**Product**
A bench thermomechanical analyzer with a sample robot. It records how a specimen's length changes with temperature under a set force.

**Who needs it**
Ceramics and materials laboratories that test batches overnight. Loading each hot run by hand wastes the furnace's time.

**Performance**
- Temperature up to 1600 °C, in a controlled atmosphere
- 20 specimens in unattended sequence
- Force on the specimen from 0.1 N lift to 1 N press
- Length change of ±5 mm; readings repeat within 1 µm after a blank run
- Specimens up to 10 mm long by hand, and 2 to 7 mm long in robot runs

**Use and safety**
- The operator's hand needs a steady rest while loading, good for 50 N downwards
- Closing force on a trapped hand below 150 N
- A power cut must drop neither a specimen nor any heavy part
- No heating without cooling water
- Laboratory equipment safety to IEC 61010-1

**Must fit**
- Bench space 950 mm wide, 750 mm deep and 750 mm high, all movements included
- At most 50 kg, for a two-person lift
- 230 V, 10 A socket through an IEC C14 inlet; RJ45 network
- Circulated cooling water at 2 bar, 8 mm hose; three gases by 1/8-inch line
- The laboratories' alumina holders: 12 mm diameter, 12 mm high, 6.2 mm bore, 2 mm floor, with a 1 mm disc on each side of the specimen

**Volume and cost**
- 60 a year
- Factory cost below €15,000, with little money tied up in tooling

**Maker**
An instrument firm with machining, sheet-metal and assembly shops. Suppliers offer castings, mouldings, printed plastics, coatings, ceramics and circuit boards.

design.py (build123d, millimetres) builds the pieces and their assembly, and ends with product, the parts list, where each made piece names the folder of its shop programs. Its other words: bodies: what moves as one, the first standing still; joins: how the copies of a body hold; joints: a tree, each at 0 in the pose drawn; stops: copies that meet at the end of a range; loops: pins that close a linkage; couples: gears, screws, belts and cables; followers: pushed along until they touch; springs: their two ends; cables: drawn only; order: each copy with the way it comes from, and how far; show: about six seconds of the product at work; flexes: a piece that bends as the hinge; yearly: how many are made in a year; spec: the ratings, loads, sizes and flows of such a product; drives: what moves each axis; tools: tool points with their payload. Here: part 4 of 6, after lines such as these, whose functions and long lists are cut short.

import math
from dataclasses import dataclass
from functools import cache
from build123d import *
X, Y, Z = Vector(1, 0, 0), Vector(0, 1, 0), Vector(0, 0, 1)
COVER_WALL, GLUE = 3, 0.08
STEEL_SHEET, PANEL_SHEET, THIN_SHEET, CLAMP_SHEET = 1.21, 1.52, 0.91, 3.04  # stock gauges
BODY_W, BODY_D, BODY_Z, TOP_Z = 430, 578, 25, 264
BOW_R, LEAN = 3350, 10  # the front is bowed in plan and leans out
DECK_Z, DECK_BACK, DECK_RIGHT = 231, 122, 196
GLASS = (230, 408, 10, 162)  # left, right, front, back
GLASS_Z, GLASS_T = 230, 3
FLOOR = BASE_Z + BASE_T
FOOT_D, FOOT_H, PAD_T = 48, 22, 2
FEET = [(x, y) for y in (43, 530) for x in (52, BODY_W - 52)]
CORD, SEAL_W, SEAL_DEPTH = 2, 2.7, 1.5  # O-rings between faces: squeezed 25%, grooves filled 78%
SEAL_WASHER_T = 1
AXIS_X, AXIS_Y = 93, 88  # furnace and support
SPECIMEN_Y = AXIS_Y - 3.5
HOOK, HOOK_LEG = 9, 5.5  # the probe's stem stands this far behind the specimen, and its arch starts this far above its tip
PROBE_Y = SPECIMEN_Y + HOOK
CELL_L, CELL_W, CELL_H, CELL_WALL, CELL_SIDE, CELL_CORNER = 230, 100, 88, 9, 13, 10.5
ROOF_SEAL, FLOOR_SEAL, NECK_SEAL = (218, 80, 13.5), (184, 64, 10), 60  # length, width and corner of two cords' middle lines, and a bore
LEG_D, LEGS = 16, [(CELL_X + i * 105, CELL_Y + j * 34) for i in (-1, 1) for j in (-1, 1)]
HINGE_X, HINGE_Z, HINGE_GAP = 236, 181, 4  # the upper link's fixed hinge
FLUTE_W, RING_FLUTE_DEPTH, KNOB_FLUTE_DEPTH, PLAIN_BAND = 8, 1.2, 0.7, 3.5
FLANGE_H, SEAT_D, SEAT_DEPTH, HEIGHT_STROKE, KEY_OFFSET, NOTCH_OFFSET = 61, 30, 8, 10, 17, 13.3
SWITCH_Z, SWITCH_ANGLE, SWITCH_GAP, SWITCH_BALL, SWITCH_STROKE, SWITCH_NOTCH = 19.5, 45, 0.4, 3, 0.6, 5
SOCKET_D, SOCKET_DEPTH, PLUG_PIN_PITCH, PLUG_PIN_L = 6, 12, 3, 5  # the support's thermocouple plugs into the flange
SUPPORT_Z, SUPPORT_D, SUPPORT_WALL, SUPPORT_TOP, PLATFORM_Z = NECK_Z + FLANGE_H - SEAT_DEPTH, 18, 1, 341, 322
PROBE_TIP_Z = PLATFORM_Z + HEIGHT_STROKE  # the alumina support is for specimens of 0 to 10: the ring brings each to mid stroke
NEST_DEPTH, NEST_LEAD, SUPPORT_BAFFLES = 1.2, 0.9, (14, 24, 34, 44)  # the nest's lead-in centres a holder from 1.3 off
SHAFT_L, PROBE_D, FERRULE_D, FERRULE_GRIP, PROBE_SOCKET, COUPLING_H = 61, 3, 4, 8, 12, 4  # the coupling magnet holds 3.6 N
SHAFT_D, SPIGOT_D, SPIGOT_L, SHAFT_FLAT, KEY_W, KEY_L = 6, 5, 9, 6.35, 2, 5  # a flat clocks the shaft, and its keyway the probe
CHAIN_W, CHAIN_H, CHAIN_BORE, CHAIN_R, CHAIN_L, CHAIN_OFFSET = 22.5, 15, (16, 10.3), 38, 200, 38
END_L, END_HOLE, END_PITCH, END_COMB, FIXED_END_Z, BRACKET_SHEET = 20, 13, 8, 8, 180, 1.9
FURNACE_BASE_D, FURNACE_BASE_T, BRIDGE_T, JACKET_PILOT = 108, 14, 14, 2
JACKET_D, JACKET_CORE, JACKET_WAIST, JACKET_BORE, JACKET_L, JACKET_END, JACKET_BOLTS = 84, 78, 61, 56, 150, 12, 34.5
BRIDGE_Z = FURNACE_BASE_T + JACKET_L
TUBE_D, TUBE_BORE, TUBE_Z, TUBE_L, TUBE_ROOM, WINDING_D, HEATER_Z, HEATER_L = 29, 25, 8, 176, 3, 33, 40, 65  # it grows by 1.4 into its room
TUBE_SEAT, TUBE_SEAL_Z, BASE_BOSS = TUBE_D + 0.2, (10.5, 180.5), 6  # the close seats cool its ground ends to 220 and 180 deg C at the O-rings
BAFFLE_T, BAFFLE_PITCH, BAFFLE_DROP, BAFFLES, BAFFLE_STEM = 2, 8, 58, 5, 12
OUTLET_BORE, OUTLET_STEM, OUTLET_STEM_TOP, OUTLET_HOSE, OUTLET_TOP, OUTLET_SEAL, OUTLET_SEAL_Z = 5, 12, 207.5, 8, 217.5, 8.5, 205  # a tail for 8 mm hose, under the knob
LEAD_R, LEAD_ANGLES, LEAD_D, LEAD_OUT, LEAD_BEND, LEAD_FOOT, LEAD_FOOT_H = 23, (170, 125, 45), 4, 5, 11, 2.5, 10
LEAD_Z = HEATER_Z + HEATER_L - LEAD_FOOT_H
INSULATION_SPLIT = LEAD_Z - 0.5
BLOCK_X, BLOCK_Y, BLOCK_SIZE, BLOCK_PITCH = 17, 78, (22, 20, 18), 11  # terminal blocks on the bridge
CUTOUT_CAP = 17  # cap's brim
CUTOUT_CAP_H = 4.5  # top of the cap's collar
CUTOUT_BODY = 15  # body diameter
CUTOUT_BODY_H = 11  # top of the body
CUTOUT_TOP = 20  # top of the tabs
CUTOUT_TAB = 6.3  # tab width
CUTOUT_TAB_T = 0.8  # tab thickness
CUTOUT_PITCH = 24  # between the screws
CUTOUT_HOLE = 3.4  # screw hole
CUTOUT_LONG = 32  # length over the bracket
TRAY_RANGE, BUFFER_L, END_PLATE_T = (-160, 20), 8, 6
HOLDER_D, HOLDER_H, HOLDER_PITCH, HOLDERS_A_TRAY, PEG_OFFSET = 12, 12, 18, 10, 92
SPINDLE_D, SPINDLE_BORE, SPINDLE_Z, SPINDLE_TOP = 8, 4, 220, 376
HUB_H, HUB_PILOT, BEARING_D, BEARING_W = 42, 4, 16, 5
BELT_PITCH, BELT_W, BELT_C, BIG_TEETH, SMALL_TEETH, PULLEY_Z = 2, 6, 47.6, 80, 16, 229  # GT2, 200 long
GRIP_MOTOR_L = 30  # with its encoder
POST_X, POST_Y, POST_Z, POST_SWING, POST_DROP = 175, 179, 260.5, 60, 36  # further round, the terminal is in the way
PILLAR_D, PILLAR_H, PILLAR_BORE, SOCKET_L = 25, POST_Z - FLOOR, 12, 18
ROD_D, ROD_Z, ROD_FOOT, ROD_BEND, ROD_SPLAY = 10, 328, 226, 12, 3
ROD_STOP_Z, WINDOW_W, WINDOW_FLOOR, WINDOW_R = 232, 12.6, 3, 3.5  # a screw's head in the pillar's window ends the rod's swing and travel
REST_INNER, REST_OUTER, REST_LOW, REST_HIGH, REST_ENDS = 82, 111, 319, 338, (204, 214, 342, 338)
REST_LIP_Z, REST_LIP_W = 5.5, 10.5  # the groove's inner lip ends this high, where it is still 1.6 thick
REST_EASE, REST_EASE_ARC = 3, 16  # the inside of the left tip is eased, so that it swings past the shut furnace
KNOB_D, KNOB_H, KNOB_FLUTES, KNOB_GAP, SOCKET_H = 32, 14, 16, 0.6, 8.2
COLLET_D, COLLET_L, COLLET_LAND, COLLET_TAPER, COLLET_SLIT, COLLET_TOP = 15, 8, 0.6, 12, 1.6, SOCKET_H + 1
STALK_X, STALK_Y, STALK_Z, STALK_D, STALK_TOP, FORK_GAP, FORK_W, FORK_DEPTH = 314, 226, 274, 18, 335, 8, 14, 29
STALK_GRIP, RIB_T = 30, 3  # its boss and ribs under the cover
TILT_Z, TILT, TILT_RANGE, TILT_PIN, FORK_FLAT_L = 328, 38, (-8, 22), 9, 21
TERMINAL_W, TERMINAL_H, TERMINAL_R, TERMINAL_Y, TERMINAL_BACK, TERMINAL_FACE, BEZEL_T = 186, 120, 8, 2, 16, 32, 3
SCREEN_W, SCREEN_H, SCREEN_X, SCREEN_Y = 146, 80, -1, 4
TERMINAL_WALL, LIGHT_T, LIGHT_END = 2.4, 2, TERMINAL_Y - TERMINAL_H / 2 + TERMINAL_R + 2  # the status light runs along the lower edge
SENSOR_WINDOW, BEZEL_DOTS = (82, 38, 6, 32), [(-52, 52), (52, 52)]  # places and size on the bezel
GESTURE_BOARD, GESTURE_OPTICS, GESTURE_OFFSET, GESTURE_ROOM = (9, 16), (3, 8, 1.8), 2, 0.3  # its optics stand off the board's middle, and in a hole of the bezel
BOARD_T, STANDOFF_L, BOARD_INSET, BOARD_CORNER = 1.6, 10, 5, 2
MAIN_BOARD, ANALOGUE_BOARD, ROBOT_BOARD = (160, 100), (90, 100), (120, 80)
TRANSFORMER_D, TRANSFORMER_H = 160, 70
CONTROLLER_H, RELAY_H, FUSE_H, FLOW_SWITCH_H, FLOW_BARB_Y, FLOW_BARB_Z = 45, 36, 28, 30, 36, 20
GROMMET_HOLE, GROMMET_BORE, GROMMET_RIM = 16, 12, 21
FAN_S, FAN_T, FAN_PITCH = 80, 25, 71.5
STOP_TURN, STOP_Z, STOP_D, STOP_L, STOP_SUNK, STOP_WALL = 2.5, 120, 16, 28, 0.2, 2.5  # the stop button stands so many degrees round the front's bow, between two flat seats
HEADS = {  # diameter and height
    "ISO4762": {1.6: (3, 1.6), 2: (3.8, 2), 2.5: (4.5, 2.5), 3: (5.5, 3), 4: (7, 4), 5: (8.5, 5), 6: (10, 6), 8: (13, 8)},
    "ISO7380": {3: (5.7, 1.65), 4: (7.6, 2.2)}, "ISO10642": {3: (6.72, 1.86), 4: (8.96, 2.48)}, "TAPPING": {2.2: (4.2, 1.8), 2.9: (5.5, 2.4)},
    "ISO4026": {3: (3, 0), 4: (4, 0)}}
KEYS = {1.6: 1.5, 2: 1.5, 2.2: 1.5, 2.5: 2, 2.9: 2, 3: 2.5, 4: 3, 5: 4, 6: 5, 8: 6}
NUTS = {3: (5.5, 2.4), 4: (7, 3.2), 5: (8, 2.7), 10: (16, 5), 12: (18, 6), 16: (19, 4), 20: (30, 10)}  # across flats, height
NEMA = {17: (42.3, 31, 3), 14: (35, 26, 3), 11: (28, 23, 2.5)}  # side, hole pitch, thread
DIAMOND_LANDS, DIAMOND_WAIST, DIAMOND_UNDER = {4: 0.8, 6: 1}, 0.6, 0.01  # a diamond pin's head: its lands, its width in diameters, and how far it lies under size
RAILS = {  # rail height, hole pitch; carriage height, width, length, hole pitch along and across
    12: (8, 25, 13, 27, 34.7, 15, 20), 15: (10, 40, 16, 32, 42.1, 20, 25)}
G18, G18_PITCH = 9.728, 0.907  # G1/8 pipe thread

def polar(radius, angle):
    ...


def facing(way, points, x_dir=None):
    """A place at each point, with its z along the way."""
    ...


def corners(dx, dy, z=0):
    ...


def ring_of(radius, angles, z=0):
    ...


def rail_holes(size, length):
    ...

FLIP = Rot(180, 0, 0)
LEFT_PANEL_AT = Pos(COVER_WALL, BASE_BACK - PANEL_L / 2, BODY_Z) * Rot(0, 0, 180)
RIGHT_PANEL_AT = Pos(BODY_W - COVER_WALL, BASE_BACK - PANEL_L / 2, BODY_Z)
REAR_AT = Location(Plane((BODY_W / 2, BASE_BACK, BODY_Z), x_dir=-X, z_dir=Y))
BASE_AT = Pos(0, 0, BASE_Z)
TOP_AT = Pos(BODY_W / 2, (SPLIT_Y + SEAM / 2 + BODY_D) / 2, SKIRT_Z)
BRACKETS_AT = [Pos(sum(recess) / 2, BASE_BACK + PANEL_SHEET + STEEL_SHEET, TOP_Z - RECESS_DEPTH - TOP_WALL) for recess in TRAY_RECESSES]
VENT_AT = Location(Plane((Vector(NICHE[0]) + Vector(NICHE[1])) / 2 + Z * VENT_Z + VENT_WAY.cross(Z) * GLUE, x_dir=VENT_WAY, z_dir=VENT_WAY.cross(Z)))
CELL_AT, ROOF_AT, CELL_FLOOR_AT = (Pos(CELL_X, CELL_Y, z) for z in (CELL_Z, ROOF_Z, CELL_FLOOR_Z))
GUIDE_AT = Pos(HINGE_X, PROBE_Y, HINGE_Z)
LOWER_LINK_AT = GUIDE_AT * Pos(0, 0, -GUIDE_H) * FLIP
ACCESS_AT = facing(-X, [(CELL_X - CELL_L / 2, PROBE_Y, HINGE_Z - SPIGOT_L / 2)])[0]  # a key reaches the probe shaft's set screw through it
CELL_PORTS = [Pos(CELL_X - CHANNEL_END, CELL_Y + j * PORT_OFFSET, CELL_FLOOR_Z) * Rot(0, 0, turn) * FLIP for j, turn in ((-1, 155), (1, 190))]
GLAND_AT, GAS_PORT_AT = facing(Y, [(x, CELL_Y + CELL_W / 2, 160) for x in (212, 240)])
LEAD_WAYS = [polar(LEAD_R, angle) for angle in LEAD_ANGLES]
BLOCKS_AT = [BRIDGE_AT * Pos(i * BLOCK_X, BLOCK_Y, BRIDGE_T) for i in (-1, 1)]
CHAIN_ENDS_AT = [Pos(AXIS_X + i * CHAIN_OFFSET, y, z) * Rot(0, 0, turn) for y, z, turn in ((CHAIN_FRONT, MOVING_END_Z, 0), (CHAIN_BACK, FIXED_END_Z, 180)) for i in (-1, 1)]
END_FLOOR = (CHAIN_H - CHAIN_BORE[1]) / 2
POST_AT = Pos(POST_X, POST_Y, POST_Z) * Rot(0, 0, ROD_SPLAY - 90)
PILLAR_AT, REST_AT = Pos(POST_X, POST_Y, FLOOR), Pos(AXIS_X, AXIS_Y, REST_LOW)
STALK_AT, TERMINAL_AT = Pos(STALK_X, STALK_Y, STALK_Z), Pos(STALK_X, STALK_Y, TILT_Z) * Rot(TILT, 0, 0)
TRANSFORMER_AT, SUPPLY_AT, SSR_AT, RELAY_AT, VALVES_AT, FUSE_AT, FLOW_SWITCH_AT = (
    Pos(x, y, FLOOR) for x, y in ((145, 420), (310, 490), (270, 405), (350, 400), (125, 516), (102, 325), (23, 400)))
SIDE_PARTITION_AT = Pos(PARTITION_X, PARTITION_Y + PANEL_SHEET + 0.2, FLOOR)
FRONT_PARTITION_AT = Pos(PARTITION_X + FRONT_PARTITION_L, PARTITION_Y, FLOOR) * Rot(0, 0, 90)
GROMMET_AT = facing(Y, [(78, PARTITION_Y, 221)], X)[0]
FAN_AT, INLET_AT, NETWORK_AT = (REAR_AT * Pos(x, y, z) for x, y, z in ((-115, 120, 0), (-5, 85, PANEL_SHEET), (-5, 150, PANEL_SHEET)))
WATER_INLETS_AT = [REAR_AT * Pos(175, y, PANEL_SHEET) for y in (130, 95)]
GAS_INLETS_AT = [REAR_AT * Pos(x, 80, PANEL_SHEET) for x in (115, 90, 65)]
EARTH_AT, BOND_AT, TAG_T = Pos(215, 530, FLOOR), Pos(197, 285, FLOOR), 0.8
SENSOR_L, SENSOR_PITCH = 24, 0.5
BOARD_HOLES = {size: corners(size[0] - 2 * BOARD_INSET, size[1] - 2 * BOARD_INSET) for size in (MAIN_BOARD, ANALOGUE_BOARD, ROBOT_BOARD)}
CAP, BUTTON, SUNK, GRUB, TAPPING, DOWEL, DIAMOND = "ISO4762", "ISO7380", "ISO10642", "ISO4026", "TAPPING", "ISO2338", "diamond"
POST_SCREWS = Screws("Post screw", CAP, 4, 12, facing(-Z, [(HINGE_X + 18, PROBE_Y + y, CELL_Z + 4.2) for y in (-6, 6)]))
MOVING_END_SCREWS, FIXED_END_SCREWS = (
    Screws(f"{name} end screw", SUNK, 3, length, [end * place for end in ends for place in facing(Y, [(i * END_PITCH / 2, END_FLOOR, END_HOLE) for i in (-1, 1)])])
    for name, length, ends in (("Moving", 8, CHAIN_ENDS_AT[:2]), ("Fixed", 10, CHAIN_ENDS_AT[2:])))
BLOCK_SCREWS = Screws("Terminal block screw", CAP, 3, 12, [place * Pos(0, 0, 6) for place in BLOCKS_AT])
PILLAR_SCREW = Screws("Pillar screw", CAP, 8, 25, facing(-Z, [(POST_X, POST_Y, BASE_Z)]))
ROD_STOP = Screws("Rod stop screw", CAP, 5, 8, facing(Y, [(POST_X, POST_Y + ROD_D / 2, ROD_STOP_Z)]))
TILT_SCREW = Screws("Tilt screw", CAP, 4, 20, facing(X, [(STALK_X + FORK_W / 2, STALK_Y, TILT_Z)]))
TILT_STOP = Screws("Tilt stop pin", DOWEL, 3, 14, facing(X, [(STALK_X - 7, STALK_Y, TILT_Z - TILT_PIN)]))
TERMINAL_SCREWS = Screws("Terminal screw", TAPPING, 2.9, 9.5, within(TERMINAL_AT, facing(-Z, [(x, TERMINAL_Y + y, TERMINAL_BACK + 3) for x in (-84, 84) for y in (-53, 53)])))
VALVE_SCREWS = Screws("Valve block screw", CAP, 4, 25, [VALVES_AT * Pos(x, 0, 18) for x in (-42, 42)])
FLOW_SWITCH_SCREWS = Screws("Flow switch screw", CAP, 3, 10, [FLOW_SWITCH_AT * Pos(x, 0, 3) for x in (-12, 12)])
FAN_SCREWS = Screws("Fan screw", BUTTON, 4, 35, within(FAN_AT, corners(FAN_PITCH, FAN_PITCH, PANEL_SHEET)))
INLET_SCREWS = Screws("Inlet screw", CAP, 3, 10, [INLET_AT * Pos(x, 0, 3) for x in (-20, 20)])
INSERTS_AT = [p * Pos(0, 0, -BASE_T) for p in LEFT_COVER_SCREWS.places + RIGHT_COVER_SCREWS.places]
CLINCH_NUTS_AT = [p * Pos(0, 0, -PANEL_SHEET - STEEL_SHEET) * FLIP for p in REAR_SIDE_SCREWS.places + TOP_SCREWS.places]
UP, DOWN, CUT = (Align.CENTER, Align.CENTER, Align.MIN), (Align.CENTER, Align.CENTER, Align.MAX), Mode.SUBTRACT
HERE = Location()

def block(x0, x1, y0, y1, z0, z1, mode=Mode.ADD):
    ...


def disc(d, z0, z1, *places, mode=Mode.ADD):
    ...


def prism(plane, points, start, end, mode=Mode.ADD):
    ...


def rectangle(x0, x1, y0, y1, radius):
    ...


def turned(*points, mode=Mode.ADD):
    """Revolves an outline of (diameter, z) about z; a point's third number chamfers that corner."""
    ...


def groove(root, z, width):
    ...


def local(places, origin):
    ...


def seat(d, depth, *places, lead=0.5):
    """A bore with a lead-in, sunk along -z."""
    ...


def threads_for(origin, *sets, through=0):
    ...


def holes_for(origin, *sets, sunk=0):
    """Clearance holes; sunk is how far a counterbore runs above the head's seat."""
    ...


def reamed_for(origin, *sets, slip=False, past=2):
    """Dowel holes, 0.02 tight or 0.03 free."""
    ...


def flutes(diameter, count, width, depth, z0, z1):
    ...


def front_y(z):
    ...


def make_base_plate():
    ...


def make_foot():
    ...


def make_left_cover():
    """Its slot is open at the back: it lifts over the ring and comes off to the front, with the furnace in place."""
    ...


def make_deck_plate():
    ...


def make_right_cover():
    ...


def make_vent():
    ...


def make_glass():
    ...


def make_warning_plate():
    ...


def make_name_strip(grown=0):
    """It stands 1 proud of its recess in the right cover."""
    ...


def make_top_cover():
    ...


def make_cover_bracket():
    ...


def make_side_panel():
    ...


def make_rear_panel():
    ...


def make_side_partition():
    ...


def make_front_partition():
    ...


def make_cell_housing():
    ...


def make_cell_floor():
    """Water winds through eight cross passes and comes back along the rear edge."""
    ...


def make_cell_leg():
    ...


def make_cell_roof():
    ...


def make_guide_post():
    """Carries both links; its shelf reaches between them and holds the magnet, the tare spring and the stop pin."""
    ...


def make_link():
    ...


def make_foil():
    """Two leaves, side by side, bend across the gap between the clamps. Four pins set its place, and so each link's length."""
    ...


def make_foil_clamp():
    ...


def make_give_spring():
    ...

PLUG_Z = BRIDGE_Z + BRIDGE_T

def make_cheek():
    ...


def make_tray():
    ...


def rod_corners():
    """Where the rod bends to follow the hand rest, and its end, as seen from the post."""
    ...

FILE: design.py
def make_hand_rest():
    """It lies on the rod, which is glued in the groove along its underside."""
    left_in, left_out, right_in, right_out = REST_ENDS
    height, bends = REST_HIGH - REST_LOW, rod_corners()
    way = [(REST_AT.inverse() * POST_AT * Pos(point)).position for point in (bends[0] - X * 30, *bends[:-1], bends[-1] + (bends[-1] - bends[-2]).normalized())]
    with BuildSketch(Plane.XZ) as section:
        with BuildLine():
            ThreePointArc((REST_INNER, height), (REST_INNER + 19, height - 4), (REST_OUTER, 0))
            Polyline((REST_OUTER, 0), (REST_INNER + 9, 0), (REST_INNER, height - 7), (REST_INNER, height))
        make_face()
        fillet(section.vertices(), 1.5)
    with BuildPart() as rest:
        revolve(section.sketch, Axis.Z)
        prism(Plane.XY, [(0, 0), (*polar(REST_INNER + 12, left_in), 10), polar(REST_OUTER + 1, left_out), polar(200, 240), polar(200, 310), polar(REST_OUTER + 1, right_out),
                         (*polar(REST_INNER + 12, right_in), 10)], 0, height, mode=Mode.INTERSECT)
        prism(Plane.XY, [(0, 0), polar(REST_INNER + REST_EASE, left_in), polar(REST_INNER - 1, left_in + REST_EASE_ARC)], 0, height, mode=CUT)
        with BuildLine():
            FilletPolyline(*way, radius=ROD_BEND)
        with BuildSketch(Plane(way[0], x_dir=Z, z_dir=way[1] - way[0])):
            with Locations((-ROD_D / 2, 0)):
                SlotCenterToCenter(ROD_D, ROD_D + 0.2)
            with Locations((REST_LOW + REST_LIP_Z - ROD_Z, 0)):
                Rectangle(ROD_D, REST_LIP_W, align=(Align.MAX, Align.MIN))
        sweep(mode=CUT)
    return rest.part


def make_rest_rod():
    foot, top = ROD_FOOT - POST_Z, ROD_Z - POST_Z
    with BuildPart() as rod:
        with BuildLine():
            FilletPolyline((0, 0, foot), (0, 0, top), *rod_corners(), radius=ROD_BEND)
        with BuildSketch(Plane.XY.offset(foot)):
            Circle(ROD_D / 2)
        sweep()
        threads_for(POST_AT, ROD_STOP, through=ROD_D)
    return rod.part


def pillar_window(side):
    """One half of the V-shaped window, as seen along the stop screw at that end of the swing: across and up."""
    stop, head = ROD_STOP_Z - FLOOR, HEADS[CAP][ROD_STOP.d][0] / 2
    return (*sorted((side * head, side * (head - WINDOW_W))), stop - POST_DROP - head, stop + head)


def make_pillar():
    """Takes the hand rest's load past the cover to the base plate."""
    thread_end, floor = PILLAR_H - SOCKET_L - 0.5, ROD_FOOT - POST_DROP - 2 - FLOOR
    with BuildPart() as pillar:
        turned((0, 0), (PILLAR_D, 0, 0.5), (PILLAR_D, PILLAR_H, 0.5), (16, PILLAR_H), (16, thread_end), (16.4, thread_end), (16.4, thread_end - 2), (PILLAR_BORE, thread_end - 2),
               (PILLAR_BORE, floor), (0, floor))
        for side, turn in ((1, 0), (-1, POST_SWING)):
            prism(Plane.XZ.rotated((0, 0, turn)), rectangle(*pillar_window(side), WINDOW_R), -PILLAR_D, -WINDOW_FLOOR, mode=CUT)
        threads_for(PILLAR_AT, PILLAR_SCREW)
    return pillar.part


def collet_d(z):
    return COLLET_D - 2 * (COLLET_TOP - COLLET_LAND - z) * math.tan(math.radians(COLLET_TAPER))


def make_rod_socket():
    floor = COLLET_TOP - COLLET_L - 1
    with BuildPart() as socket:
        turned((ROD_D + 0.1, -SOCKET_L), (16, -SOCKET_L, 0.7), (16, 0), (20, 0), (20, SOCKET_H, 0.7), (collet_d(SOCKET_H), SOCKET_H), (collet_d(floor), floor), (ROD_D + 0.1, floor))
        groove(14.4, -0.75, 1.5)
    return socket.part


def make_rod_collet():
    """The knob drives it into the socket's cone: 1.5 N m by hand hold the rod with 350 N and 1.7 N m."""
    low = COLLET_TOP - COLLET_L
    with BuildPart() as collet:
        turned((ROD_D + 0.03, low), (collet_d(low), low), (COLLET_D, COLLET_TOP - COLLET_LAND), (COLLET_D, COLLET_TOP), (ROD_D + 0.03, COLLET_TOP, 0.3))
        block(-COLLET_SLIT / 2, COLLET_SLIT / 2, 0, COLLET_D, low, COLLET_TOP, mode=CUT)
    return collet.part


def make_rod_knob():
    """Its ledge bears on the collet alone. When it is slack, its O-ring, squeezed 17% onto the rod, keeps the rest from dropping: 20 N for a weight of 3 N."""
    ledge = COLLET_TOP - KNOB_GAP
    with BuildPart() as knob:
        turned((20, 0), (KNOB_D, 0, 0.5), (KNOB_D, KNOB_H, 1), (ROD_D + 0.3, KNOB_H), (ROD_D + 0.3, ledge + 2.5), (13.3, ledge + 2.5), (13.3, ledge), (20.4, ledge), (20.4, ledge - 1.5), (20, ledge - 1.5))
        flutes(KNOB_D, KNOB_FLUTES, FLUTE_W, KNOB_FLUTE_DEPTH, PLAIN_BAND, KNOB_H)
    return knob.part


def make_stalk():
    top = STALK_TOP - STALK_Z
    with BuildPart() as stalk:
        turned((7, -STALK_GRIP - 9), (12, -STALK_GRIP - 9, 0.7), (12, 0), (STALK_D, 0), (STALK_D, top, 1), (7, top))
        groove(10.4, -0.75, 1.5)
        block(-FORK_GAP / 2, FORK_GAP / 2, -STALK_D, STALK_D, top - FORK_DEPTH, top, mode=CUT)
        for x0, x1 in ((FORK_W / 2, STALK_D), (-STALK_D, -FORK_W / 2)):
            block(x0, x1, -STALK_D, STALK_D, top - FORK_FLAT_L, top, mode=CUT)
        holes_for(STALK_AT, TILT_SCREW)
        reamed_for(STALK_AT, TILT_STOP)
    return stalk.part


def terminal_outline(inset=0):
    return rectangle(inset - TERMINAL_W / 2, TERMINAL_W / 2 - inset, TERMINAL_Y + inset - TERMINAL_H / 2, TERMINAL_Y + TERMINAL_H / 2 - inset, TERMINAL_R - inset)

def make_terminal_shell():
    rim, lug = TERMINAL_FACE - BEZEL_T, TILT_PIN + 4
    pin = [polar(TILT_PIN, 270 - TILT - swing) for swing in (TILT_RANGE[1], 0, TILT_RANGE[0])]
    with BuildPart() as shell:
        prism(Plane.XY, terminal_outline(), TERMINAL_BACK, rim)
        chamfer(shell.edges().group_by(Axis.Z)[0], 1.5)
        prism(Plane.XY, terminal_outline(TERMINAL_WALL), TERMINAL_BACK + TERMINAL_WALL, rim, mode=CUT)
        block(-TERMINAL_W, TERMINAL_W, -TERMINAL_H, LIGHT_END + 0.2, rim - LIGHT_T - GLUE, rim, mode=CUT)
        disc(10, -3, 1, *local(TERMINAL_SCREWS, TERMINAL_AT))
        with BuildSketch(Plane.YZ.offset(0.2 - FORK_GAP / 2)):
            Circle(lug)
            Rectangle(2 * lug, TERMINAL_BACK, align=(Align.CENTER, Align.MIN))
            Circle(2.15, mode=CUT)
            SlotArc(Edge.make_three_point_arc(*pin), TILT_STOP.d + 0.2, mode=CUT)
        extrude(amount=FORK_GAP - 1.5)
        holes_for(TERMINAL_AT, TERMINAL_SCREWS, sunk=6)
        disc(7, TERMINAL_BACK, rim, (0, 30), mode=CUT)
    return shell.part


def make_light_strip():
    with BuildPart() as strip:
        prism(Plane.XY, terminal_outline(), 0, LIGHT_T)
        prism(Plane.XY, terminal_outline(TERMINAL_WALL), 0, LIGHT_T, mode=CUT)
        block(-TERMINAL_W, TERMINAL_W, LIGHT_END, TERMINAL_H, 0, LIGHT_T, mode=CUT)
    return strip.part


def make_terminal_bezel():
    rim, (x, y, w, h) = TERMINAL_FACE - BEZEL_T, SENSOR_WINDOW
    with BuildPart() as bezel:
        prism(Plane.XY, terminal_outline(), rim, TERMINAL_FACE)
        chamfer(bezel.edges().group_by(Axis.Z)[-1], 2)
        disc(7, -10.5, -3, *local(TERMINAL_SCREWS, TERMINAL_AT))
        threads_for(TERMINAL_AT, TERMINAL_SCREWS)
        block(SCREEN_X - SCREEN_W / 2, SCREEN_X + SCREEN_W / 2, SCREEN_Y - SCREEN_H / 2, SCREEN_Y + SCREEN_H / 2, rim, TERMINAL_FACE, mode=CUT)
        with BuildSketch(Plane.XY.offset(TERMINAL_FACE)):
            with Locations((x, y)):
                SlotOverall(h + 0.4, w + 0.4, rotation=90)
            with Locations(*BEZEL_DOTS):
                Circle(2)
        extrude(amount=-1, mode=CUT)
        with Locations((x, y, rim)):
            Box(*[side + 2 * GESTURE_ROOM for side in GESTURE_OPTICS[:2]], BEZEL_T, align=UP, mode=CUT)
    return bezel.part


def make_sensor_window():
    with BuildPart() as window:
        with BuildSketch():
            SlotOverall(SENSOR_WINDOW[3], SENSOR_WINDOW[2], rotation=90)
        extrude(amount=1)
    return window.part


def make_board(size):
    with BuildPart() as board:
        prism(Plane.XY, rectangle(-size[0] / 2, size[0] / 2, -size[1] / 2, size[1] / 2, BOARD_CORNER), 0, BOARD_T)
        disc(3.2, 0, BOARD_T, *BOARD_HOLES[size], mode=CUT)
    return board.part


def make_main_board():
    return make_board(MAIN_BOARD)


def make_analogue_board():
    return make_board(ANALOGUE_BOARD)


def make_robot_board():
    return make_board(ROBOT_BOARD)


# ---- Bought parts
def hexagon(flats, z0, z1, mode=Mode.ADD):
    with BuildSketch(Plane.XY.offset(z0)) as sketch:
        RegularPolygon(flats / 2, 6, major_radius=False)
    extrude(sketch.sketch, z1 - z0, mode=mode)


def tube(bore, outside, z0, z1):
    with BuildPart(mode=Mode.PRIVATE) as part:
        turned((bore, z0), (outside, z0), (outside, z1), (bore, z1))
    return part.part


@cache
def make_screw(standard, d, length):
    head, height = HEADS[standard][d]
    tip = [(0, -length), (d, -length, 0.12 * d)]
    with BuildPart() as screw:
        if standard == SUNK:
            turned(*tip, (d, (d - head) / 2), (head, 0), (0, 0))
        elif standard == GRUB:
            turned(*tip, (d, 0), (0, 0))
        elif standard == CAP:
            turned(*tip, (d, 0), (head, 0), (head, height, 0.1 * d), (0, height))
        else:
            turned(*tip, (d, 0), (head, 0), (head, height / 4), (0.8 * head, 0.75 * height), (0.5 * head, height), (0, height))
        top = 0 if standard in (SUNK, GRUB) else height
        hexagon(KEYS[d] if standard == CAP else d / 2 + 0.2, top - 0.45 * d, top, mode=CUT)
    return screw.part


@cache
def make_dowel(d, length):
    with BuildPart() as dowel:
        turned((0, 0), (d, 0, 0.1 * d), (d, length, 0.1 * d), (0, length))
    return dowel.part


@cache
def make_diamond_pin(d, length):
    """Its lower half is pressed in; the head touches its bore by two lands, on the y axis."""
    neck, head, land, waist = length / 2 - 0.5, d - DIAMOND_UNDER, DIAMOND_LANDS[d] / 2, DIAMOND_WAIST * d / 2
    with BuildPart() as pin:
        turned((0, neck), (head, neck), (head, length, 0.1 * d), (0, length))
        prism(Plane.XY, [(waist, 0), (land, d / 2), (-land, d / 2), (-waist, 0), (-land, -d / 2), (land, -d / 2)], neck, length, mode=Mode.INTERSECT)
        turned((0, 0), (d, 0, 0.1 * d), (d, neck), (0, neck))
    return pin.part


@cache
def make_nut(d):
    flats, height = NUTS[d]
    with BuildPart() as nut:
        hexagon(flats, 0, height)
        disc(d, 0, height, mode=CUT)
    return nut.part


@cache
def make_lock_nut(d):
    flats, height = NUTS[d]
    with BuildPart() as nut:
        hexagon(flats, 0, height)
        disc(flats - 0.4, height, d + 1)
        disc(d, 0, d + 1, mode=CUT)
    return nut.part


def make_o_ring(bore):
    with BuildPart() as ring:
        Torus((bore + CORD) / 2, CORD / 2)
    return ring.part


def make_laid_o_ring(length, width, corner):
    with BuildPart() as ring:
        with BuildSketch(mode=Mode.PRIVATE) as middle:
            RectangleRounded(length, width, corner)
        with BuildSketch(Plane.XZ), Locations((length / 2, 0)):
            Circle(CORD / 2)
        sweep(path=middle.wire())
    return ring.part


def make_plain(*profile):
    with BuildPart() as part:
        turned(*profile)
    return part.part


def make_disc(d, z0, z1):
    return make_plain((0, z0), (d, z0), (d, z1), (0, z1))


def make_bearing_ring(seat, race, play):
    low, high = 2 + play, BEARING_W - 2 - play
    return make_plain((seat, 0), (race, 0), (race, low), (race - 0.9, low), (race - 0.9, high), (race, high), (race, BEARING_W), (seat, BEARING_W))


def make_stepper(size, length, shaft, encoder=0):
    side, pitch, thread = NEMA[size]
    with BuildPart() as motor:
        Box(side, side, length, align=DOWN)
        chamfer(motor.edges().filter_by(Axis.Z), side / 10)
        disc(22, 0, 2)
        if encoder:
            disc(side - 6, -length - encoder, -length)
        disc(shaft + 0.2, -8, 2, mode=CUT)
        disc(thread, -MOTOR_THREAD[size], 0, *corners(pitch, pitch), mode=CUT)
    return motor.part


def make_lead_screw(d, length):
    return make_plain((0, -7), (d, -7), (d, length, 0.8), (0, length))


def make_lead_nut(d):
    flange, thickness, barrel, length, screw, holes = LEAD_NUTS[d]
    with BuildPart() as nut:
        turned((d, thickness + 1.5 - length), (barrel, thickness + 1.5 - length), (barrel, 0), (flange, 0), (flange, thickness), (barrel, thickness), (barrel, thickness + 1.5), (d, thickness + 1.5))
        disc(screw + 0.5, 0, thickness, *ring_of(flange / 2 - screw, range(0, 360, 360 // holes)), mode=CUT)
    return nut.part


def make_flatted_shaft(d, z0, z1, flat_from, turn=0):
    with BuildPart() as shaft:
        disc(d, z0, z1)
        with Locations(Rot(0, 0, turn) * Pos(d - 0.5, 0, flat_from)):
            Box(d, d, z1, align=UP, mode=CUT)
    return shaft.part


def make_rail(size, length):
    height = RAILS[size][0]
    with BuildPart() as rail:
        Box(length, size, height, align=UP)
        for x in rail_holes(size, length):
            disc(3.5, 0, height, (x, 0), mode=CUT)
            disc(6, height - 4.5, height, (x, 0), mode=CUT)
        for y in (-size / 2, size / 2):
            block(-length, length, y - 0.8, y + 0.8, height - 3.5, height - 1.5, mode=CUT)
    return rail.part


def make_carriage(size):
    rail, _, height, width, length, along, across = RAILS[size]
    with BuildPart() as carriage:
        block(-length / 2, length / 2, -width / 2, width / 2, size / 3 - 1, height)
        block(-length, length, -size / 2 - 0.05, size / 2 + 0.05, 0, rail + 0.05, mode=CUT)
        for y in (-size / 2, size / 2):
            block(-length / 2, length / 2, y - 0.75, y + 0.75, rail - 3.45, rail - 1.55)
        disc(3, height - 4, height, *corners(along, across), mode=CUT)
    return carriage.part


def pitch_radius(teeth):
    return teeth * BELT_PITCH / (2 * math.pi)


def make_pulley(teeth, bore, hub):
    outside = 2 * pitch_radius(teeth) - 0.5
    with BuildPart() as pulley:
        turned((bore, -7), (hub, -7), (hub, 0), (outside + 3.3, 0), (outside + 3.3, 1), (outside, 1), (outside, 8), (outside + 3.3, 8), (outside + 3.3, 9), (bore, 9))
        disc(1.1, 1, 8, *ring_of(outside / 2 - 0.2, [k * 360 / teeth for k in range(teeth)]), mode=CUT)
        disc(4 if bore > 5 else 3, 0, hub, *facing(X, [(0, 0, -3.5)]), mode=CUT)
    return pulley.part


def make_belt():
    with BuildPart() as belt:
        for grown, mode in ((0.38, Mode.ADD), (-0.25, CUT)):
            big, small = pitch_radius(BIG_TEETH) + grown, pitch_radius(SMALL_TEETH) + grown
            angle = math.degrees(math.acos((big - small) / BELT_C))
            (x0, y0), (x1, y1) = polar(big, angle), polar(small, angle)
            with BuildSketch() as loop:
                with BuildLine():
                    ThreePointArc((-x0, y0), (big, 0), (-x0, -y0))
                    Line((-x0, -y0), (-BELT_C - x1, -y1))
                    ThreePointArc((-BELT_C - x1, -y1), (-BELT_C - small, 0), (-BELT_C - x1, y1))
                    Line((-BELT_C - x1, y1), (-x0, y0))
                make_face()
            extrude(loop.sketch, BELT_W, dir=Z, mode=mode)
    return belt.part


def make_gear_motor():
    with BuildPart() as motor:
        Box(12, 10, 9, align=DOWN)
        disc(12, -GRIP_MOTOR_L, -9)
        block(-7, 7, -5, 5, -GRIP_MOTOR_L, 0, mode=Mode.INTERSECT)
        disc(4, 0, 0.8)
        disc(3.1, -4, 1, mode=CUT)
        disc(1.6, -2, 0, (4.5, 0), (-4.5, 0), mode=CUT)
    return motor.part


def make_lamp():
    with BuildPart() as lamp:
        disc(3.8, -1, 0)
        disc(3, 0, 2.7)
        with Locations((0, 0, 2.7)):
            Sphere(1.5)
    return lamp.part


def make_side_looker():
    """A flat case that looks along z; its leads leave at -x."""
    with BuildPart() as case:
        block(-4.6, 1.2, -2.25, 2.25, -1.5, 0)
        Sphere(0.74)
    return case.part


def make_cutout_body():
    with BuildPart() as body:
        with Locations((0, 0, 0.6)):
            Cylinder(CUTOUT_BODY / 2 - 0.5, CUTOUT_BODY_H - 0.6, align=(Align.CENTER, Align.CENTER, Align.MIN))
        with Locations((0, 0, CUTOUT_CAP_H)):
            Cylinder(CUTOUT_BODY / 2, CUTOUT_BODY_H - CUTOUT_CAP_H, align=(Align.CENTER, Align.CENTER, Align.MIN))
        fillet(body.edges().group_by(Axis.Z)[-1], 0.4)
        with Locations((0, 0, CUTOUT_BODY_H)):
            Box(1.6, CUTOUT_BODY - 2, 3, align=(Align.CENTER, Align.CENTER, Align.CENTER))  # the rib between the tabs
    return body.part


def make_cutout_cap():
    with BuildPart() as cap:
        Cylinder(CUTOUT_CAP / 2, 1.5, align=(Align.CENTER, Align.CENTER, Align.MIN))
        fillet(cap.edges().group_by(Axis.Z)[0], 0.5)
        Cylinder(CUTOUT_BODY / 2 - 0.1, CUTOUT_CAP_H, align=(Align.CENTER, Align.CENTER, Align.MIN))  # the collar, crimped on the body
        with Locations((0, 0, 0.6)):
            Cylinder(CUTOUT_BODY / 2 - 0.5, CUTOUT_CAP_H, align=(Align.CENTER, Align.CENTER, Align.MIN), mode=Mode.SUBTRACT)
    return cap.part


def make_cutout_bracket():
    a, b, c = CUTOUT_CAP / 2 + 0.1, CUTOUT_CAP / 2 + 0.3, CUTOUT_LONG / 2
    with BuildPart() as bracket:
        with BuildSketch(Plane.XZ):  # seen from the side: the ring lies on the brim, the ears step down to the surface
            with BuildLine():
                Polyline((-c, 0.1), (-b, 0.1), (-a, 1.5), (a, 1.5), (b, 0.1), (c, 0.1), (c, 0.7), (b + 0.45, 0.7), (a + 0.45, 2.1), (-a - 0.45, 2.1), (-b - 0.45, 0.7), (-c, 0.7), close=True)
            make_face()
        extrude(amount=15, both=True)
        with BuildSketch():
            with BuildSketch(mode=Mode.PRIVATE) as rounds:
                Circle(CUTOUT_CAP / 2 + 1.6)
                with Locations((-CUTOUT_PITCH / 2, 0), (CUTOUT_PITCH / 2, 0)):
                    Circle((CUTOUT_LONG - CUTOUT_PITCH) / 2)
            make_hull(rounds.sketch.edges())
            Circle(CUTOUT_BODY / 2 + 0.1, mode=Mode.SUBTRACT)
            with Locations((-CUTOUT_PITCH / 2, 0), (CUTOUT_PITCH / 2, 0)):
                Circle(CUTOUT_HOLE / 2, mode=Mode.SUBTRACT)
        extrude(amount=5, mode=Mode.INTERSECT)
    return bracket.part


def make_cutout_tabs():
    with BuildPart() as tabs:
        for s in (-1, 1):
            with Locations((s * 3.9, 0, CUTOUT_BODY_H + CUTOUT_TAB_T / 2)):
                Box(5, CUTOUT_TAB, CUTOUT_TAB_T)
            with Locations((s * 3.4, 0, CUTOUT_BODY_H)):
                Cylinder(1.5, 1.5, align=(Align.CENTER, Align.CENTER, Align.MIN))  # rivet
            with Locations((s * (6.4 - CUTOUT_TAB_T / 2), 0, CUTOUT_BODY_H)):
                Box(CUTOUT_TAB_T, CUTOUT_TAB, CUTOUT_TOP - CUTOUT_BODY_H, align=(Align.CENTER, Align.CENTER, Align.MIN))
            with Locations(Location((s * 6, 0, CUTOUT_TOP - 4), (0, 90, 0))):
                Cylinder(0.9, 3, mode=Mode.SUBTRACT)  # the receptacle snaps in this hole
        chamfer(tabs.edges().group_by(Axis.Z)[-1].filter_by(Axis.X), 1)
    return tabs.part


def make_standoff():
    with BuildPart() as standoff:
        hexagon(5.5, -STANDOFF_L, 0)
        disc(3, -STANDOFF_L - 6, -STANDOFF_L)
        disc(3, -6, 0, mode=CUT)
    return standoff.part


def make_nipple(thread, length, flats, barb, reach, inside=0):
    """A hose fitting; a bulkhead has a second barb inside, for the 5 mm hose."""
    with BuildPart() as nipple:
        hexagon(flats, 0, 5)
        turned((0, -length), (thread, -length), (thread, 0), (barb, 0), (barb, reach - 8), (barb + 1, reach - 8), (barb - 0.6, reach), (0, reach))
        if inside:
            disc(5, -length - inside, -length)
        disc(min(barb, 5) - 1.6, -length - inside, reach, mode=CUT)
    return nipple.part


def make_elbow(spigot, length, body=8, barb=5, reach=16):
    side = facing(X, [(0, 0, 6)])
    with BuildPart() as elbow:
        turned((0, -length), (spigot, -length), (spigot, 0), (body, 0), (body, 10), (0, 10))
        disc(barb, 0, reach, *side)
        disc(0.6 * barb + 0.2, -length, 8, mode=CUT)
        disc(0.6 * barb, 0, reach, *side, mode=CUT)
    return elbow.part


def make_hexagon_fitting(thread, length, flats, height):
    with BuildPart() as fitting:
        hexagon(flats, 0, height)
        disc(thread, -length, 0)
    return fitting.part


def make_terminal_block():
    with BuildPart() as terminals:
        Box(*BLOCK_SIZE, align=UP)
        holes_for(BLOCKS_AT[0], BLOCK_SCREWS, sunk=BLOCK_SIZE[2])
    return terminals.part


def make_ring_switch():
    with BuildPart() as switch:
        disc(5, -SENSOR_L, 0)
        disc(SWITCH_BALL + 0.06, SWITCH_GAP - SWITCH_BALL - 0.3, 0, mode=CUT)
    return switch.part


def make_switch_ball():
    with BuildPart() as ball:
        Sphere(SWITCH_BALL / 2)
    return ball.part


def make_thermocouple_socket():
    with BuildPart() as socket:
        disc(SOCKET_D, -SOCKET_DEPTH, 0)
        disc(1.05, -PLUG_PIN_L - 1, 0, (PLUG_PIN_PITCH / 2, 0), (-PLUG_PIN_PITCH / 2, 0), mode=CUT)
    return socket.part


def make_gland():
    with BuildPart() as gland:
        hexagon(15, 0, 3.5)
        turned((6.5, -8), (12, -8), (12, 5.5), (16.7, 5.5), (16.7, 16), (12, 22), (6.5, 22))
        disc(6.5, -8, 22, mode=CUT)
    return gland.part


def make_support():
    """A keyed foot with a plug, and a tube with baffles, open to the front above the platform. A holder stands in the nest, right on the thermocouple's junction."""
    platform, top, bore = PLATFORM_Z - SUPPORT_Z, SUPPORT_TOP - SUPPORT_Z, SUPPORT_D - 2 * SUPPORT_WALL
    stem, nest, rim = PROBE_Y - AXIS_Y, SPECIMEN_Y - AXIS_Y, platform + NEST_DEPTH
    with BuildPart() as support:
        turned((0, 0), (SEAT_D - 0.05, 0, 0.5), (SEAT_D - 0.05, 4), (SUPPORT_D, 4), (SUPPORT_D, top), (bore, top), (bore, 4), (0, 4))
        block(-SUPPORT_D, SUPPORT_D, -SUPPORT_D, stem - 0.5, rim, top, mode=CUT)
        for z0, z1 in (*[(z, z + 1) for z in SUPPORT_BAFFLES], (platform - 3, rim)):
            disc(bore + SUPPORT_WALL, z0, z1)
        disc(3, 0, platform, (0, nest))  # the thermocouple's twin-bore tube
        disc(1, -PLUG_PIN_L, 0, (PLUG_PIN_PITCH / 2, nest), (-PLUG_PIN_PITCH / 2, nest))
        seat(HOLDER_D + 0.3, NEST_DEPTH, (0, nest, rim), lead=NEST_LEAD)
        disc(FERRULE_D + 0.8, 0, rim, (0, stem), mode=CUT)
        block(-SHAFT_D / 2 - 0.3, 0, stem - KEY_W / 2 - 0.2, stem + KEY_W / 2 + 0.2, 0, rim, mode=CUT)  # the ferrule's key passes here
        block(-SEAT_D, 1.03 - NOTCH_OFFSET, -1.03, 1.03, 0, 4, mode=CUT)
    return support.part


def make_probe():
    """Its arch clears a holder's rim, whichever way the holder is turned."""
    arch, ball = (PROBE_TIP_Z + rise - HINGE_Z - SHAFT_L for rise in (HOOK_LEG, PROBE_D / 2))
    with BuildPart() as probe:
        with BuildLine(Plane.YZ):
            Line((0, -FERRULE_GRIP), (0, arch))
            ThreePointArc((0, arch), (-HOOK / 2, arch + HOOK / 2), (-HOOK, arch))
            Line((-HOOK, arch), (-HOOK, ball))
        with BuildSketch(Plane.XY.offset(-FERRULE_GRIP)):
            Circle(PROBE_D / 2)
        sweep()
        with Locations((0, -HOOK, ball)):
            Sphere(PROBE_D / 2 + 0.02)  # 3 mm ball tip
    return probe.part


def make_probe_ferrule():
    """Its pointed key finds the shaft's keyway, and turns the hook over the specimen."""
    half = KEY_W / 2 - 0.02
    with BuildPart() as ferrule:
        disc(FERRULE_D, -PROBE_SOCKET, 0)
        prism(Plane.YZ, [(-half, 0), (-half, 2.5 - KEY_L), (0, 1.5 - KEY_L), (half, 2.5 - KEY_L), (half, 0)], 0.1 - SHAFT_D / 2, 0)
        disc(PROBE_D + 0.05, -FERRULE_GRIP, 0, mode=CUT)  # the stem is cemented in
    return ferrule.part


def make_heater_tube():
    low, high = HEATER_Z - TUBE_Z, HEATER_Z + HEATER_L - TUBE_Z
    return make_plain((TUBE_BORE, 0), (TUBE_D, 0, 0.6), (TUBE_D, low), (WINDING_D, low), (WINDING_D, high), (TUBE_D, high), (TUBE_D, TUBE_L, 0.6), (TUBE_BORE, TUBE_L))


def make_lead_sleeve():
    """The winding is bifilar. Its two cold ends and the thermocouple leave it at the top, and rise in alumina through the insulation and the bridge."""
    with BuildPart() as sleeve:
        block(0, LEAD_R, -LEAD_FOOT / 2, LEAD_FOOT / 2, LEAD_Z, LEAD_Z + LEAD_FOOT_H)
        disc(LEAD_D, LEAD_Z, PLUG_Z + LEAD_OUT, (LEAD_R, 0))
        disc(WINDING_D, HEATER_Z, PLUG_Z, mode=CUT)
    return sleeve.part


def make_baffles():
    """Five discs on a hollow stem; they hang from the tube's rim and shade the plug."""
    with BuildPart() as baffles:
        turned((OUTLET_BORE, -BAFFLE_DROP), (BAFFLE_STEM, -BAFFLE_DROP), (BAFFLE_STEM, 0), (TUBE_D - 1, 0), (TUBE_D - 1, BAFFLE_T), (OUTLET_BORE, BAFFLE_T))
        for z in (k * BAFFLE_PITCH - BAFFLE_DROP for k in range(BAFFLES)):
            turned((BAFFLE_STEM, z), (TUBE_BORE - 1, z), (TUBE_BORE - 1, z + BAFFLE_T), (BAFFLE_STEM, z + BAFFLE_T))
    return baffles.part


def make_insulation():
    step, top = (z - FURNACE_BASE_T - BASE_BOSS for z in (HEATER_Z - 1, INSULATION_SPLIT))
    return make_plain((TUBE_D + 0.4, 0), (JACKET_BORE - 0.2, 0), (JACKET_BORE - 0.2, top), (WINDING_D + 0.2, top), (WINDING_D + 0.2, step), (TUBE_D + 0.4, step))


def make_upper_insulation():
    """It slides down over the three sleeves, with 6 of fibre inside and 2.7 outside each, and leaves the winding and its leads room to rise."""
    top, way, step = BRIDGE_Z + JACKET_PILOT - INSULATION_SPLIT, LEAD_D + 0.4, HEATER_Z + HEATER_L + 2 - INSULATION_SPLIT
    with BuildPart() as insulation:
        turned((WINDING_D + 0.2, 0), (JACKET_BORE - 0.2, 0), (JACKET_BORE - 0.2, top), (TUBE_D + 0.4, top), (TUBE_D + 0.4, step), (WINDING_D + 0.2, step))
        disc(way, 0, top, *LEAD_WAYS, mode=CUT)
        with Locations(*[Rot(0, 0, angle) for angle in LEAD_ANGLES]):
            Box(LEAD_R, LEAD_FOOT + 0.5, step, align=(Align.MIN, Align.CENTER, Align.MIN), mode=CUT)
    return insulation.part


def make_holder():
    """Four windows under a closed ring, which the jaws grip at any angle."""
    with BuildPart() as holder:
        turned((0, 0), (HOLDER_D, 0, 0.3), (HOLDER_D, HOLDER_H, 0.5), (6.2, HOLDER_H), (6.2, 2), (0, 2))
        block(-1.8, 1.8, -HOLDER_D, HOLDER_D, 3, HOLDER_H - 4, mode=CUT)
        block(-HOLDER_D, HOLDER_D, -1.8, 1.8, 3, HOLDER_H - 4, mode=CUT)
    return holder.part


def make_display():
    under = TERMINAL_FACE - BEZEL_T
    with BuildPart() as display:
        block(-80, 80, -47, 47, under - 5, under)
        block(0.4 - SCREEN_W / 2, SCREEN_W / 2 - 0.4, 0.4 - SCREEN_H / 2, SCREEN_H / 2 - 0.4, under, TERMINAL_FACE - 0.5)
        block(-50, 50, -40, 8, under - 10, under - 5)
    return display.part


def make_gesture_sensor():
    with BuildPart() as sensor:
        Box(*GESTURE_OPTICS, align=UP)
        with Locations((GESTURE_OFFSET, 0)):
            Box(*GESTURE_BOARD, BOARD_T, align=DOWN)
    return sensor.part


def make_transformer():
    with BuildPart() as transformer:
        disc(TRANSFORMER_D, 0, TRANSFORMER_H)
        fillet(transformer.edges().filter_by(GeomType.CIRCLE), 14)
        disc(50, 2, TRANSFORMER_H - 2, mode=CUT)
        disc(9, 0, TRANSFORMER_H, mode=CUT)
    return transformer.part


def make_supply():
    with BuildPart() as supply:
        Box(129, 97, 30, align=UP)
        block(-70, -52, -40, 40, 14, 30, mode=CUT)  # terminals
        disc(3, 0, 5, *corners(105, 77), mode=CUT)
    return supply.part


def make_relay(screws, origin, length, width, height):
    """A case between two lugs."""
    places = local(screws, origin)
    span, lug = places[1].position.X, places[1].position.Z
    with BuildPart() as relay:
        Box(2 * span + 12, width, lug, align=UP)
        Box(length, width, height, align=UP)
        holes_for(origin, screws)
    return relay.part


def make_flow_switch():
    way = facing(Y, [(0, 0, FLOW_BARB_Z)])
    with BuildPart() as switch:
        add(make_relay(FLOW_SWITCH_SCREWS, FLOW_SWITCH_AT, 16, 40, FLOW_SWITCH_H))
        disc(5, -FLOW_BARB_Y, FLOW_BARB_Y, *way)
        disc(3, -FLOW_BARB_Y, FLOW_BARB_Y, *way, mode=CUT)
    return switch.part


def make_chain_end():
    """An open end link, with a comb for the ties. It lies on y = 0, and the chain hangs from z = 0."""
    half = CHAIN_BORE[0] / 2
    with BuildPart() as end:
        block(-CHAIN_W / 2, CHAIN_W / 2, 0, CHAIN_H, 0, END_L)
        block(-half, half, END_FLOOR, CHAIN_H, 0, END_L, mode=CUT)
        for x in (-END_PITCH / 2, END_PITCH / 2):
            block(x - 1.5, x + 1.5, 0, END_FLOOR, END_L, END_L + END_COMB)
            block(x - 2.5, x + 2.5, 0, END_FLOOR, END_L + END_COMB - 2, END_L + END_COMB)
        holes_for(CHAIN_ENDS_AT[0], MOVING_END_SCREWS)
    return end.part


def make_grommet():
    bore, rim, back = GROMMET_BORE, GROMMET_RIM, PANEL_SHEET + 2
    return make_plain((bore, -2), (rim, -2, 0.6), (rim, 0), (GROMMET_HOLE, 0), (GROMMET_HOLE, PANEL_SHEET), (rim, PANEL_SHEET), (rim, back, 0.6), (bore, back))


def make_valve_block():
    with BuildPart() as valves:
        Box(96, 24, 18, align=UP)
        with Locations((0, 0, 18)), GridLocations(22, 0, 3, 1):
            Box(16, 20, 32, align=UP)
        holes_for(VALVES_AT, VALVE_SCREWS)
    return valves.part


def make_inlet():
    with BuildPart() as inlet:
        Box(48, 54, 3, align=UP)
        prism(Plane.XY, rectangle(-13.5, 13.5, -23.5, 23.5, 2), -40, 0)
        block(-12, 12, -22, -4, -14, 3, mode=CUT)  # IEC 60320 C14
        block(-7, 7, 10, 21, 3, 6)
        holes_for(INLET_AT, INLET_SCREWS)
    return inlet.part


def make_fan():
    with BuildPart() as fan:
        prism(Plane.XY, rectangle(-FAN_S / 2, FAN_S / 2, -FAN_S / 2, FAN_S / 2, 4), -FAN_T, 0)
        disc(FAN_S - 4, -FAN_T, 0, mode=CUT)
        disc(4.5, -FAN_T, 0, *corners(FAN_PITCH, FAN_PITCH), mode=CUT)
        block(-FAN_S / 2, FAN_S / 2, -2, 2, -3, 0)
        block(-2, 2, -FAN_S / 2, FAN_S / 2, -3, 0)
        disc(32, -3, 0)
        disc(3.1, -3, 0, mode=CUT)
    return fan.part


def make_impeller():
    with BuildPart() as impeller:
        disc(32, 2 - FAN_T, -3.5)
        disc(3, -4, -0.5)
        for k in range(7):
            with Locations(Rot(0, 0, k * 360 / 7) * Pos(25, 0, -13) * Rot(45, 0, 0)):
                Box(22, 20, 1)
    return impeller.part


def make_network_socket():
    with BuildPart() as socket:
        turned((0, -24), (20, -24), (20, 0), (26, 0), (26, 3), (0, 3))
        block(-6, 6, -4, 4, -10, 3, mode=CUT)  # RJ45
    return socket.part


def make_stop_button():
    return make_plain((0, -STOP_L), (15, -STOP_L), (15, -12), (STOP_D, -12), (STOP_D, 0), (24, 0), (24, 8), (29, 8, 1), (29, 22, 3), (0, 22))


def make_ring_terminal():
    with BuildPart() as tag:
        disc(8, 0, TAG_T)
        block(0, 8, -2, 2, 0, TAG_T)
        block(7, 17, -2.2, 2.2, 0, 4.4)
        disc(4.3, 0, TAG_T, mode=CUT)
    return tag.part


MOTOR_THREAD = {17: 4.5, 14: 4, 11: 2.5}
LEAD_NUTS = {8: (22, 3.5, 10.2, 15, 3, 4), 6: (18, 3, 8.2, 12, 2.5, 2)}  # flange and its thickness, barrel, length, screws and their number
FURNACE_LEAD, TRAY_LEAD, LIFT_LEAD = 2, 8, 1
FURNACE_SCREW_L, TRAY_SCREW_L, LIFT_SCREW_L = 200, 230, 95
FAN_NUTS_AT = [p * Pos(0, 0, -PANEL_SHEET - FAN_T) * FLIP for p in FAN_SCREWS.places]
INLET_NUTS_AT = [p * Pos(0, 0, -PANEL_SHEET - 3) * FLIP for p in INLET_SCREWS.places]
END_NUTS_AT = [p * Pos(0, 0, -END_FLOOR - BRACKET_SHEET) * FLIP for p in FIXED_END_SCREWS.places]
BULKHEAD_NUTS_AT = [p * Pos(0, 0, -PANEL_SHEET) * FLIP for p in WATER_INLETS_AT + GAS_INLETS_AT]
IN_GROOVE = Pos(0, 0, CORD / 2 - SEAL_DEPTH)
TILT_SPRING_AT = TILT_SCREW.places[0] * Pos(0, 0, (FORK_GAP - FORK_W) / 2 - 0.5)
WARNING_AT = facing(-Y, [(GLASS[0], GLASS[3], GLASS_Z)], X)[0]
STOP_AT = Pos(BODY_W / 2, BOW_R, 0) * Rot(0, 0, STOP_TURN) * facing((0, *polar(-1, LEAN)), [(0, front_y(STOP_Z) - BOW_R, STOP_Z)], X)[0] * Pos(0, 0, -STOP_SUNK)

if __name__ == "__main__":
    foot, side_panel, bracket, leg, link, foil, clamp = make_foot(), make_side_panel(), make_cover_bracket(), make_cell_leg(), make_link(), make_foil(), make_foil_clamp()
    tray, holder, cheek, standoff, elbow, tag, give_spring = make_tray(), make_holder(), make_cheek(), make_standoff(), make_elbow(5, 3), make_ring_terminal(), make_give_spring()
    pad, insert, sensor = make_plain((0, -PAD_T), (34, -PAD_T), (40, 0), (0, 0)), tube(4, 5, -8, 0), make_disc(5, -SENSOR_L, 0)
    clinch_nut = make_plain((4, -0.9), (5.4, -0.9), (5.4, 0), (7.9, 0), (7.9, 2), (4, 2))
    buffer = make_plain((0, -5), (3, -5), (3, 0), (8, 0), (8, BUFFER_L), (0, BUFFER_L))
    inner_ring, outer_ring = make_bearing_ring(SPINDLE_D, 10.6, 0), make_bearing_ring(BEARING_D, 10.7, 0.03)
    spacer_disc, specimen = make_disc(6, 0, 1), make_disc(5, 0, 6)
    base_elbow, lead_sleeve, chain_end = make_elbow(6, 5, 9), make_lead_sleeve(), make_chain_end()
    water_nipple, water_inlet, gas_inlet = make_elbow(G18, 6.5, 14, reach=22), make_nipple(10, 10, 14, 8, 27, 14), make_nipple(10, 10, 14, 5, 18, 10)
    big_carriage, small_carriage = make_carriage(15), make_carriage(12)
    assembly = Compound(children=[
        BASE_AT * make_base_plate(),  # Base plate-1
        *[Pos(x, y, PAD_T) * foot for x, y in FEET],  # Foot
        *[Pos(x, y, PAD_T) * pad for x, y in FEET],  # Foot pad
        HERE * make_left_cover(),  # Left cover-1
        HERE * make_right_cover(),  # Right cover-1
        *[place * insert for place in INSERTS_AT],  # Threaded insert
        Pos(0, 0, DECK_Z - THIN_SHEET) * make_deck_plate(),  # Deck plate-1
        VENT_AT * make_vent(),  # Vent-1
        Pos(GLASS[0], GLASS[2], GLASS_Z) * make_glass(),  # Glass plate-1
        WARNING_AT * make_warning_plate(),  # Warning plate-1
        STOP_AT * make_stop_button(),  # Stop button-1
        STOP_AT * Pos(0, 0, -STOP_WALL) * FLIP * make_nut(STOP_D),  # Stop nut-1

        HERE * make_name_strip(),  # Name plate-1
        TOP_AT * make_top_cover(),  # Top cover-1
        *[place * bracket for place in BRACKETS_AT],  # Cover bracket
        RIGHT_PANEL_AT * side_panel,  # Side panel-1
        LEFT_PANEL_AT * side_panel,  # Side panel-2
        REAR_AT * make_rear_panel(),  # Rear panel-1
        SIDE_PARTITION_AT * make_side_partition(),  # Side partition-1
        FRONT_PARTITION_AT * make_front_partition(),  # Front partition-1
        GROMMET_AT * make_grommet(),  # Grommet-1
        *[place * clinch_nut for place in CLINCH_NUTS_AT],  # Clinch nut
        CELL_AT * make_cell_housing(),  # Cell housing-1
        CELL_AT * Pos(0, 0, CELL_H) * IN_GROOVE * make_laid_o_ring(*ROOF_SEAL),  # Roof O-ring-1
        CELL_AT * IN_GROOVE * make_laid_o_ring(*FLOOR_SEAL),  # Floor O-ring-1
        *[place * tube(4.5, 7, -SEAL_WASHER_T, 0) for place in POST_SCREWS.places],  # Bonded seal
        CELL_FLOOR_AT * make_cell_floor(),  # Cell floor-1
        *[Pos(x, y, FLOOR) * leg for x, y in LEGS],  # Cell leg
        *[place * water_nipple for place in CELL_PORTS],  # Water nipple
        GLAND_AT * make_gland(),  # Cell gland-1
        GAS_PORT_AT * make_nipple(5, 5, 8, 3, 16),  # Gas nipple-1
        ACCESS_AT * make_hexagon_fitting(5, 5, 8, 3),  # Access plug-1
        ROOF_AT * make_cell_roof(),  # Cell roof-1
        GUIDE_AT * make_guide_post(),  # Guide post-1
        GUIDE_AT * link,  # Link-1
        LOWER_LINK_AT * link,  # Link-2
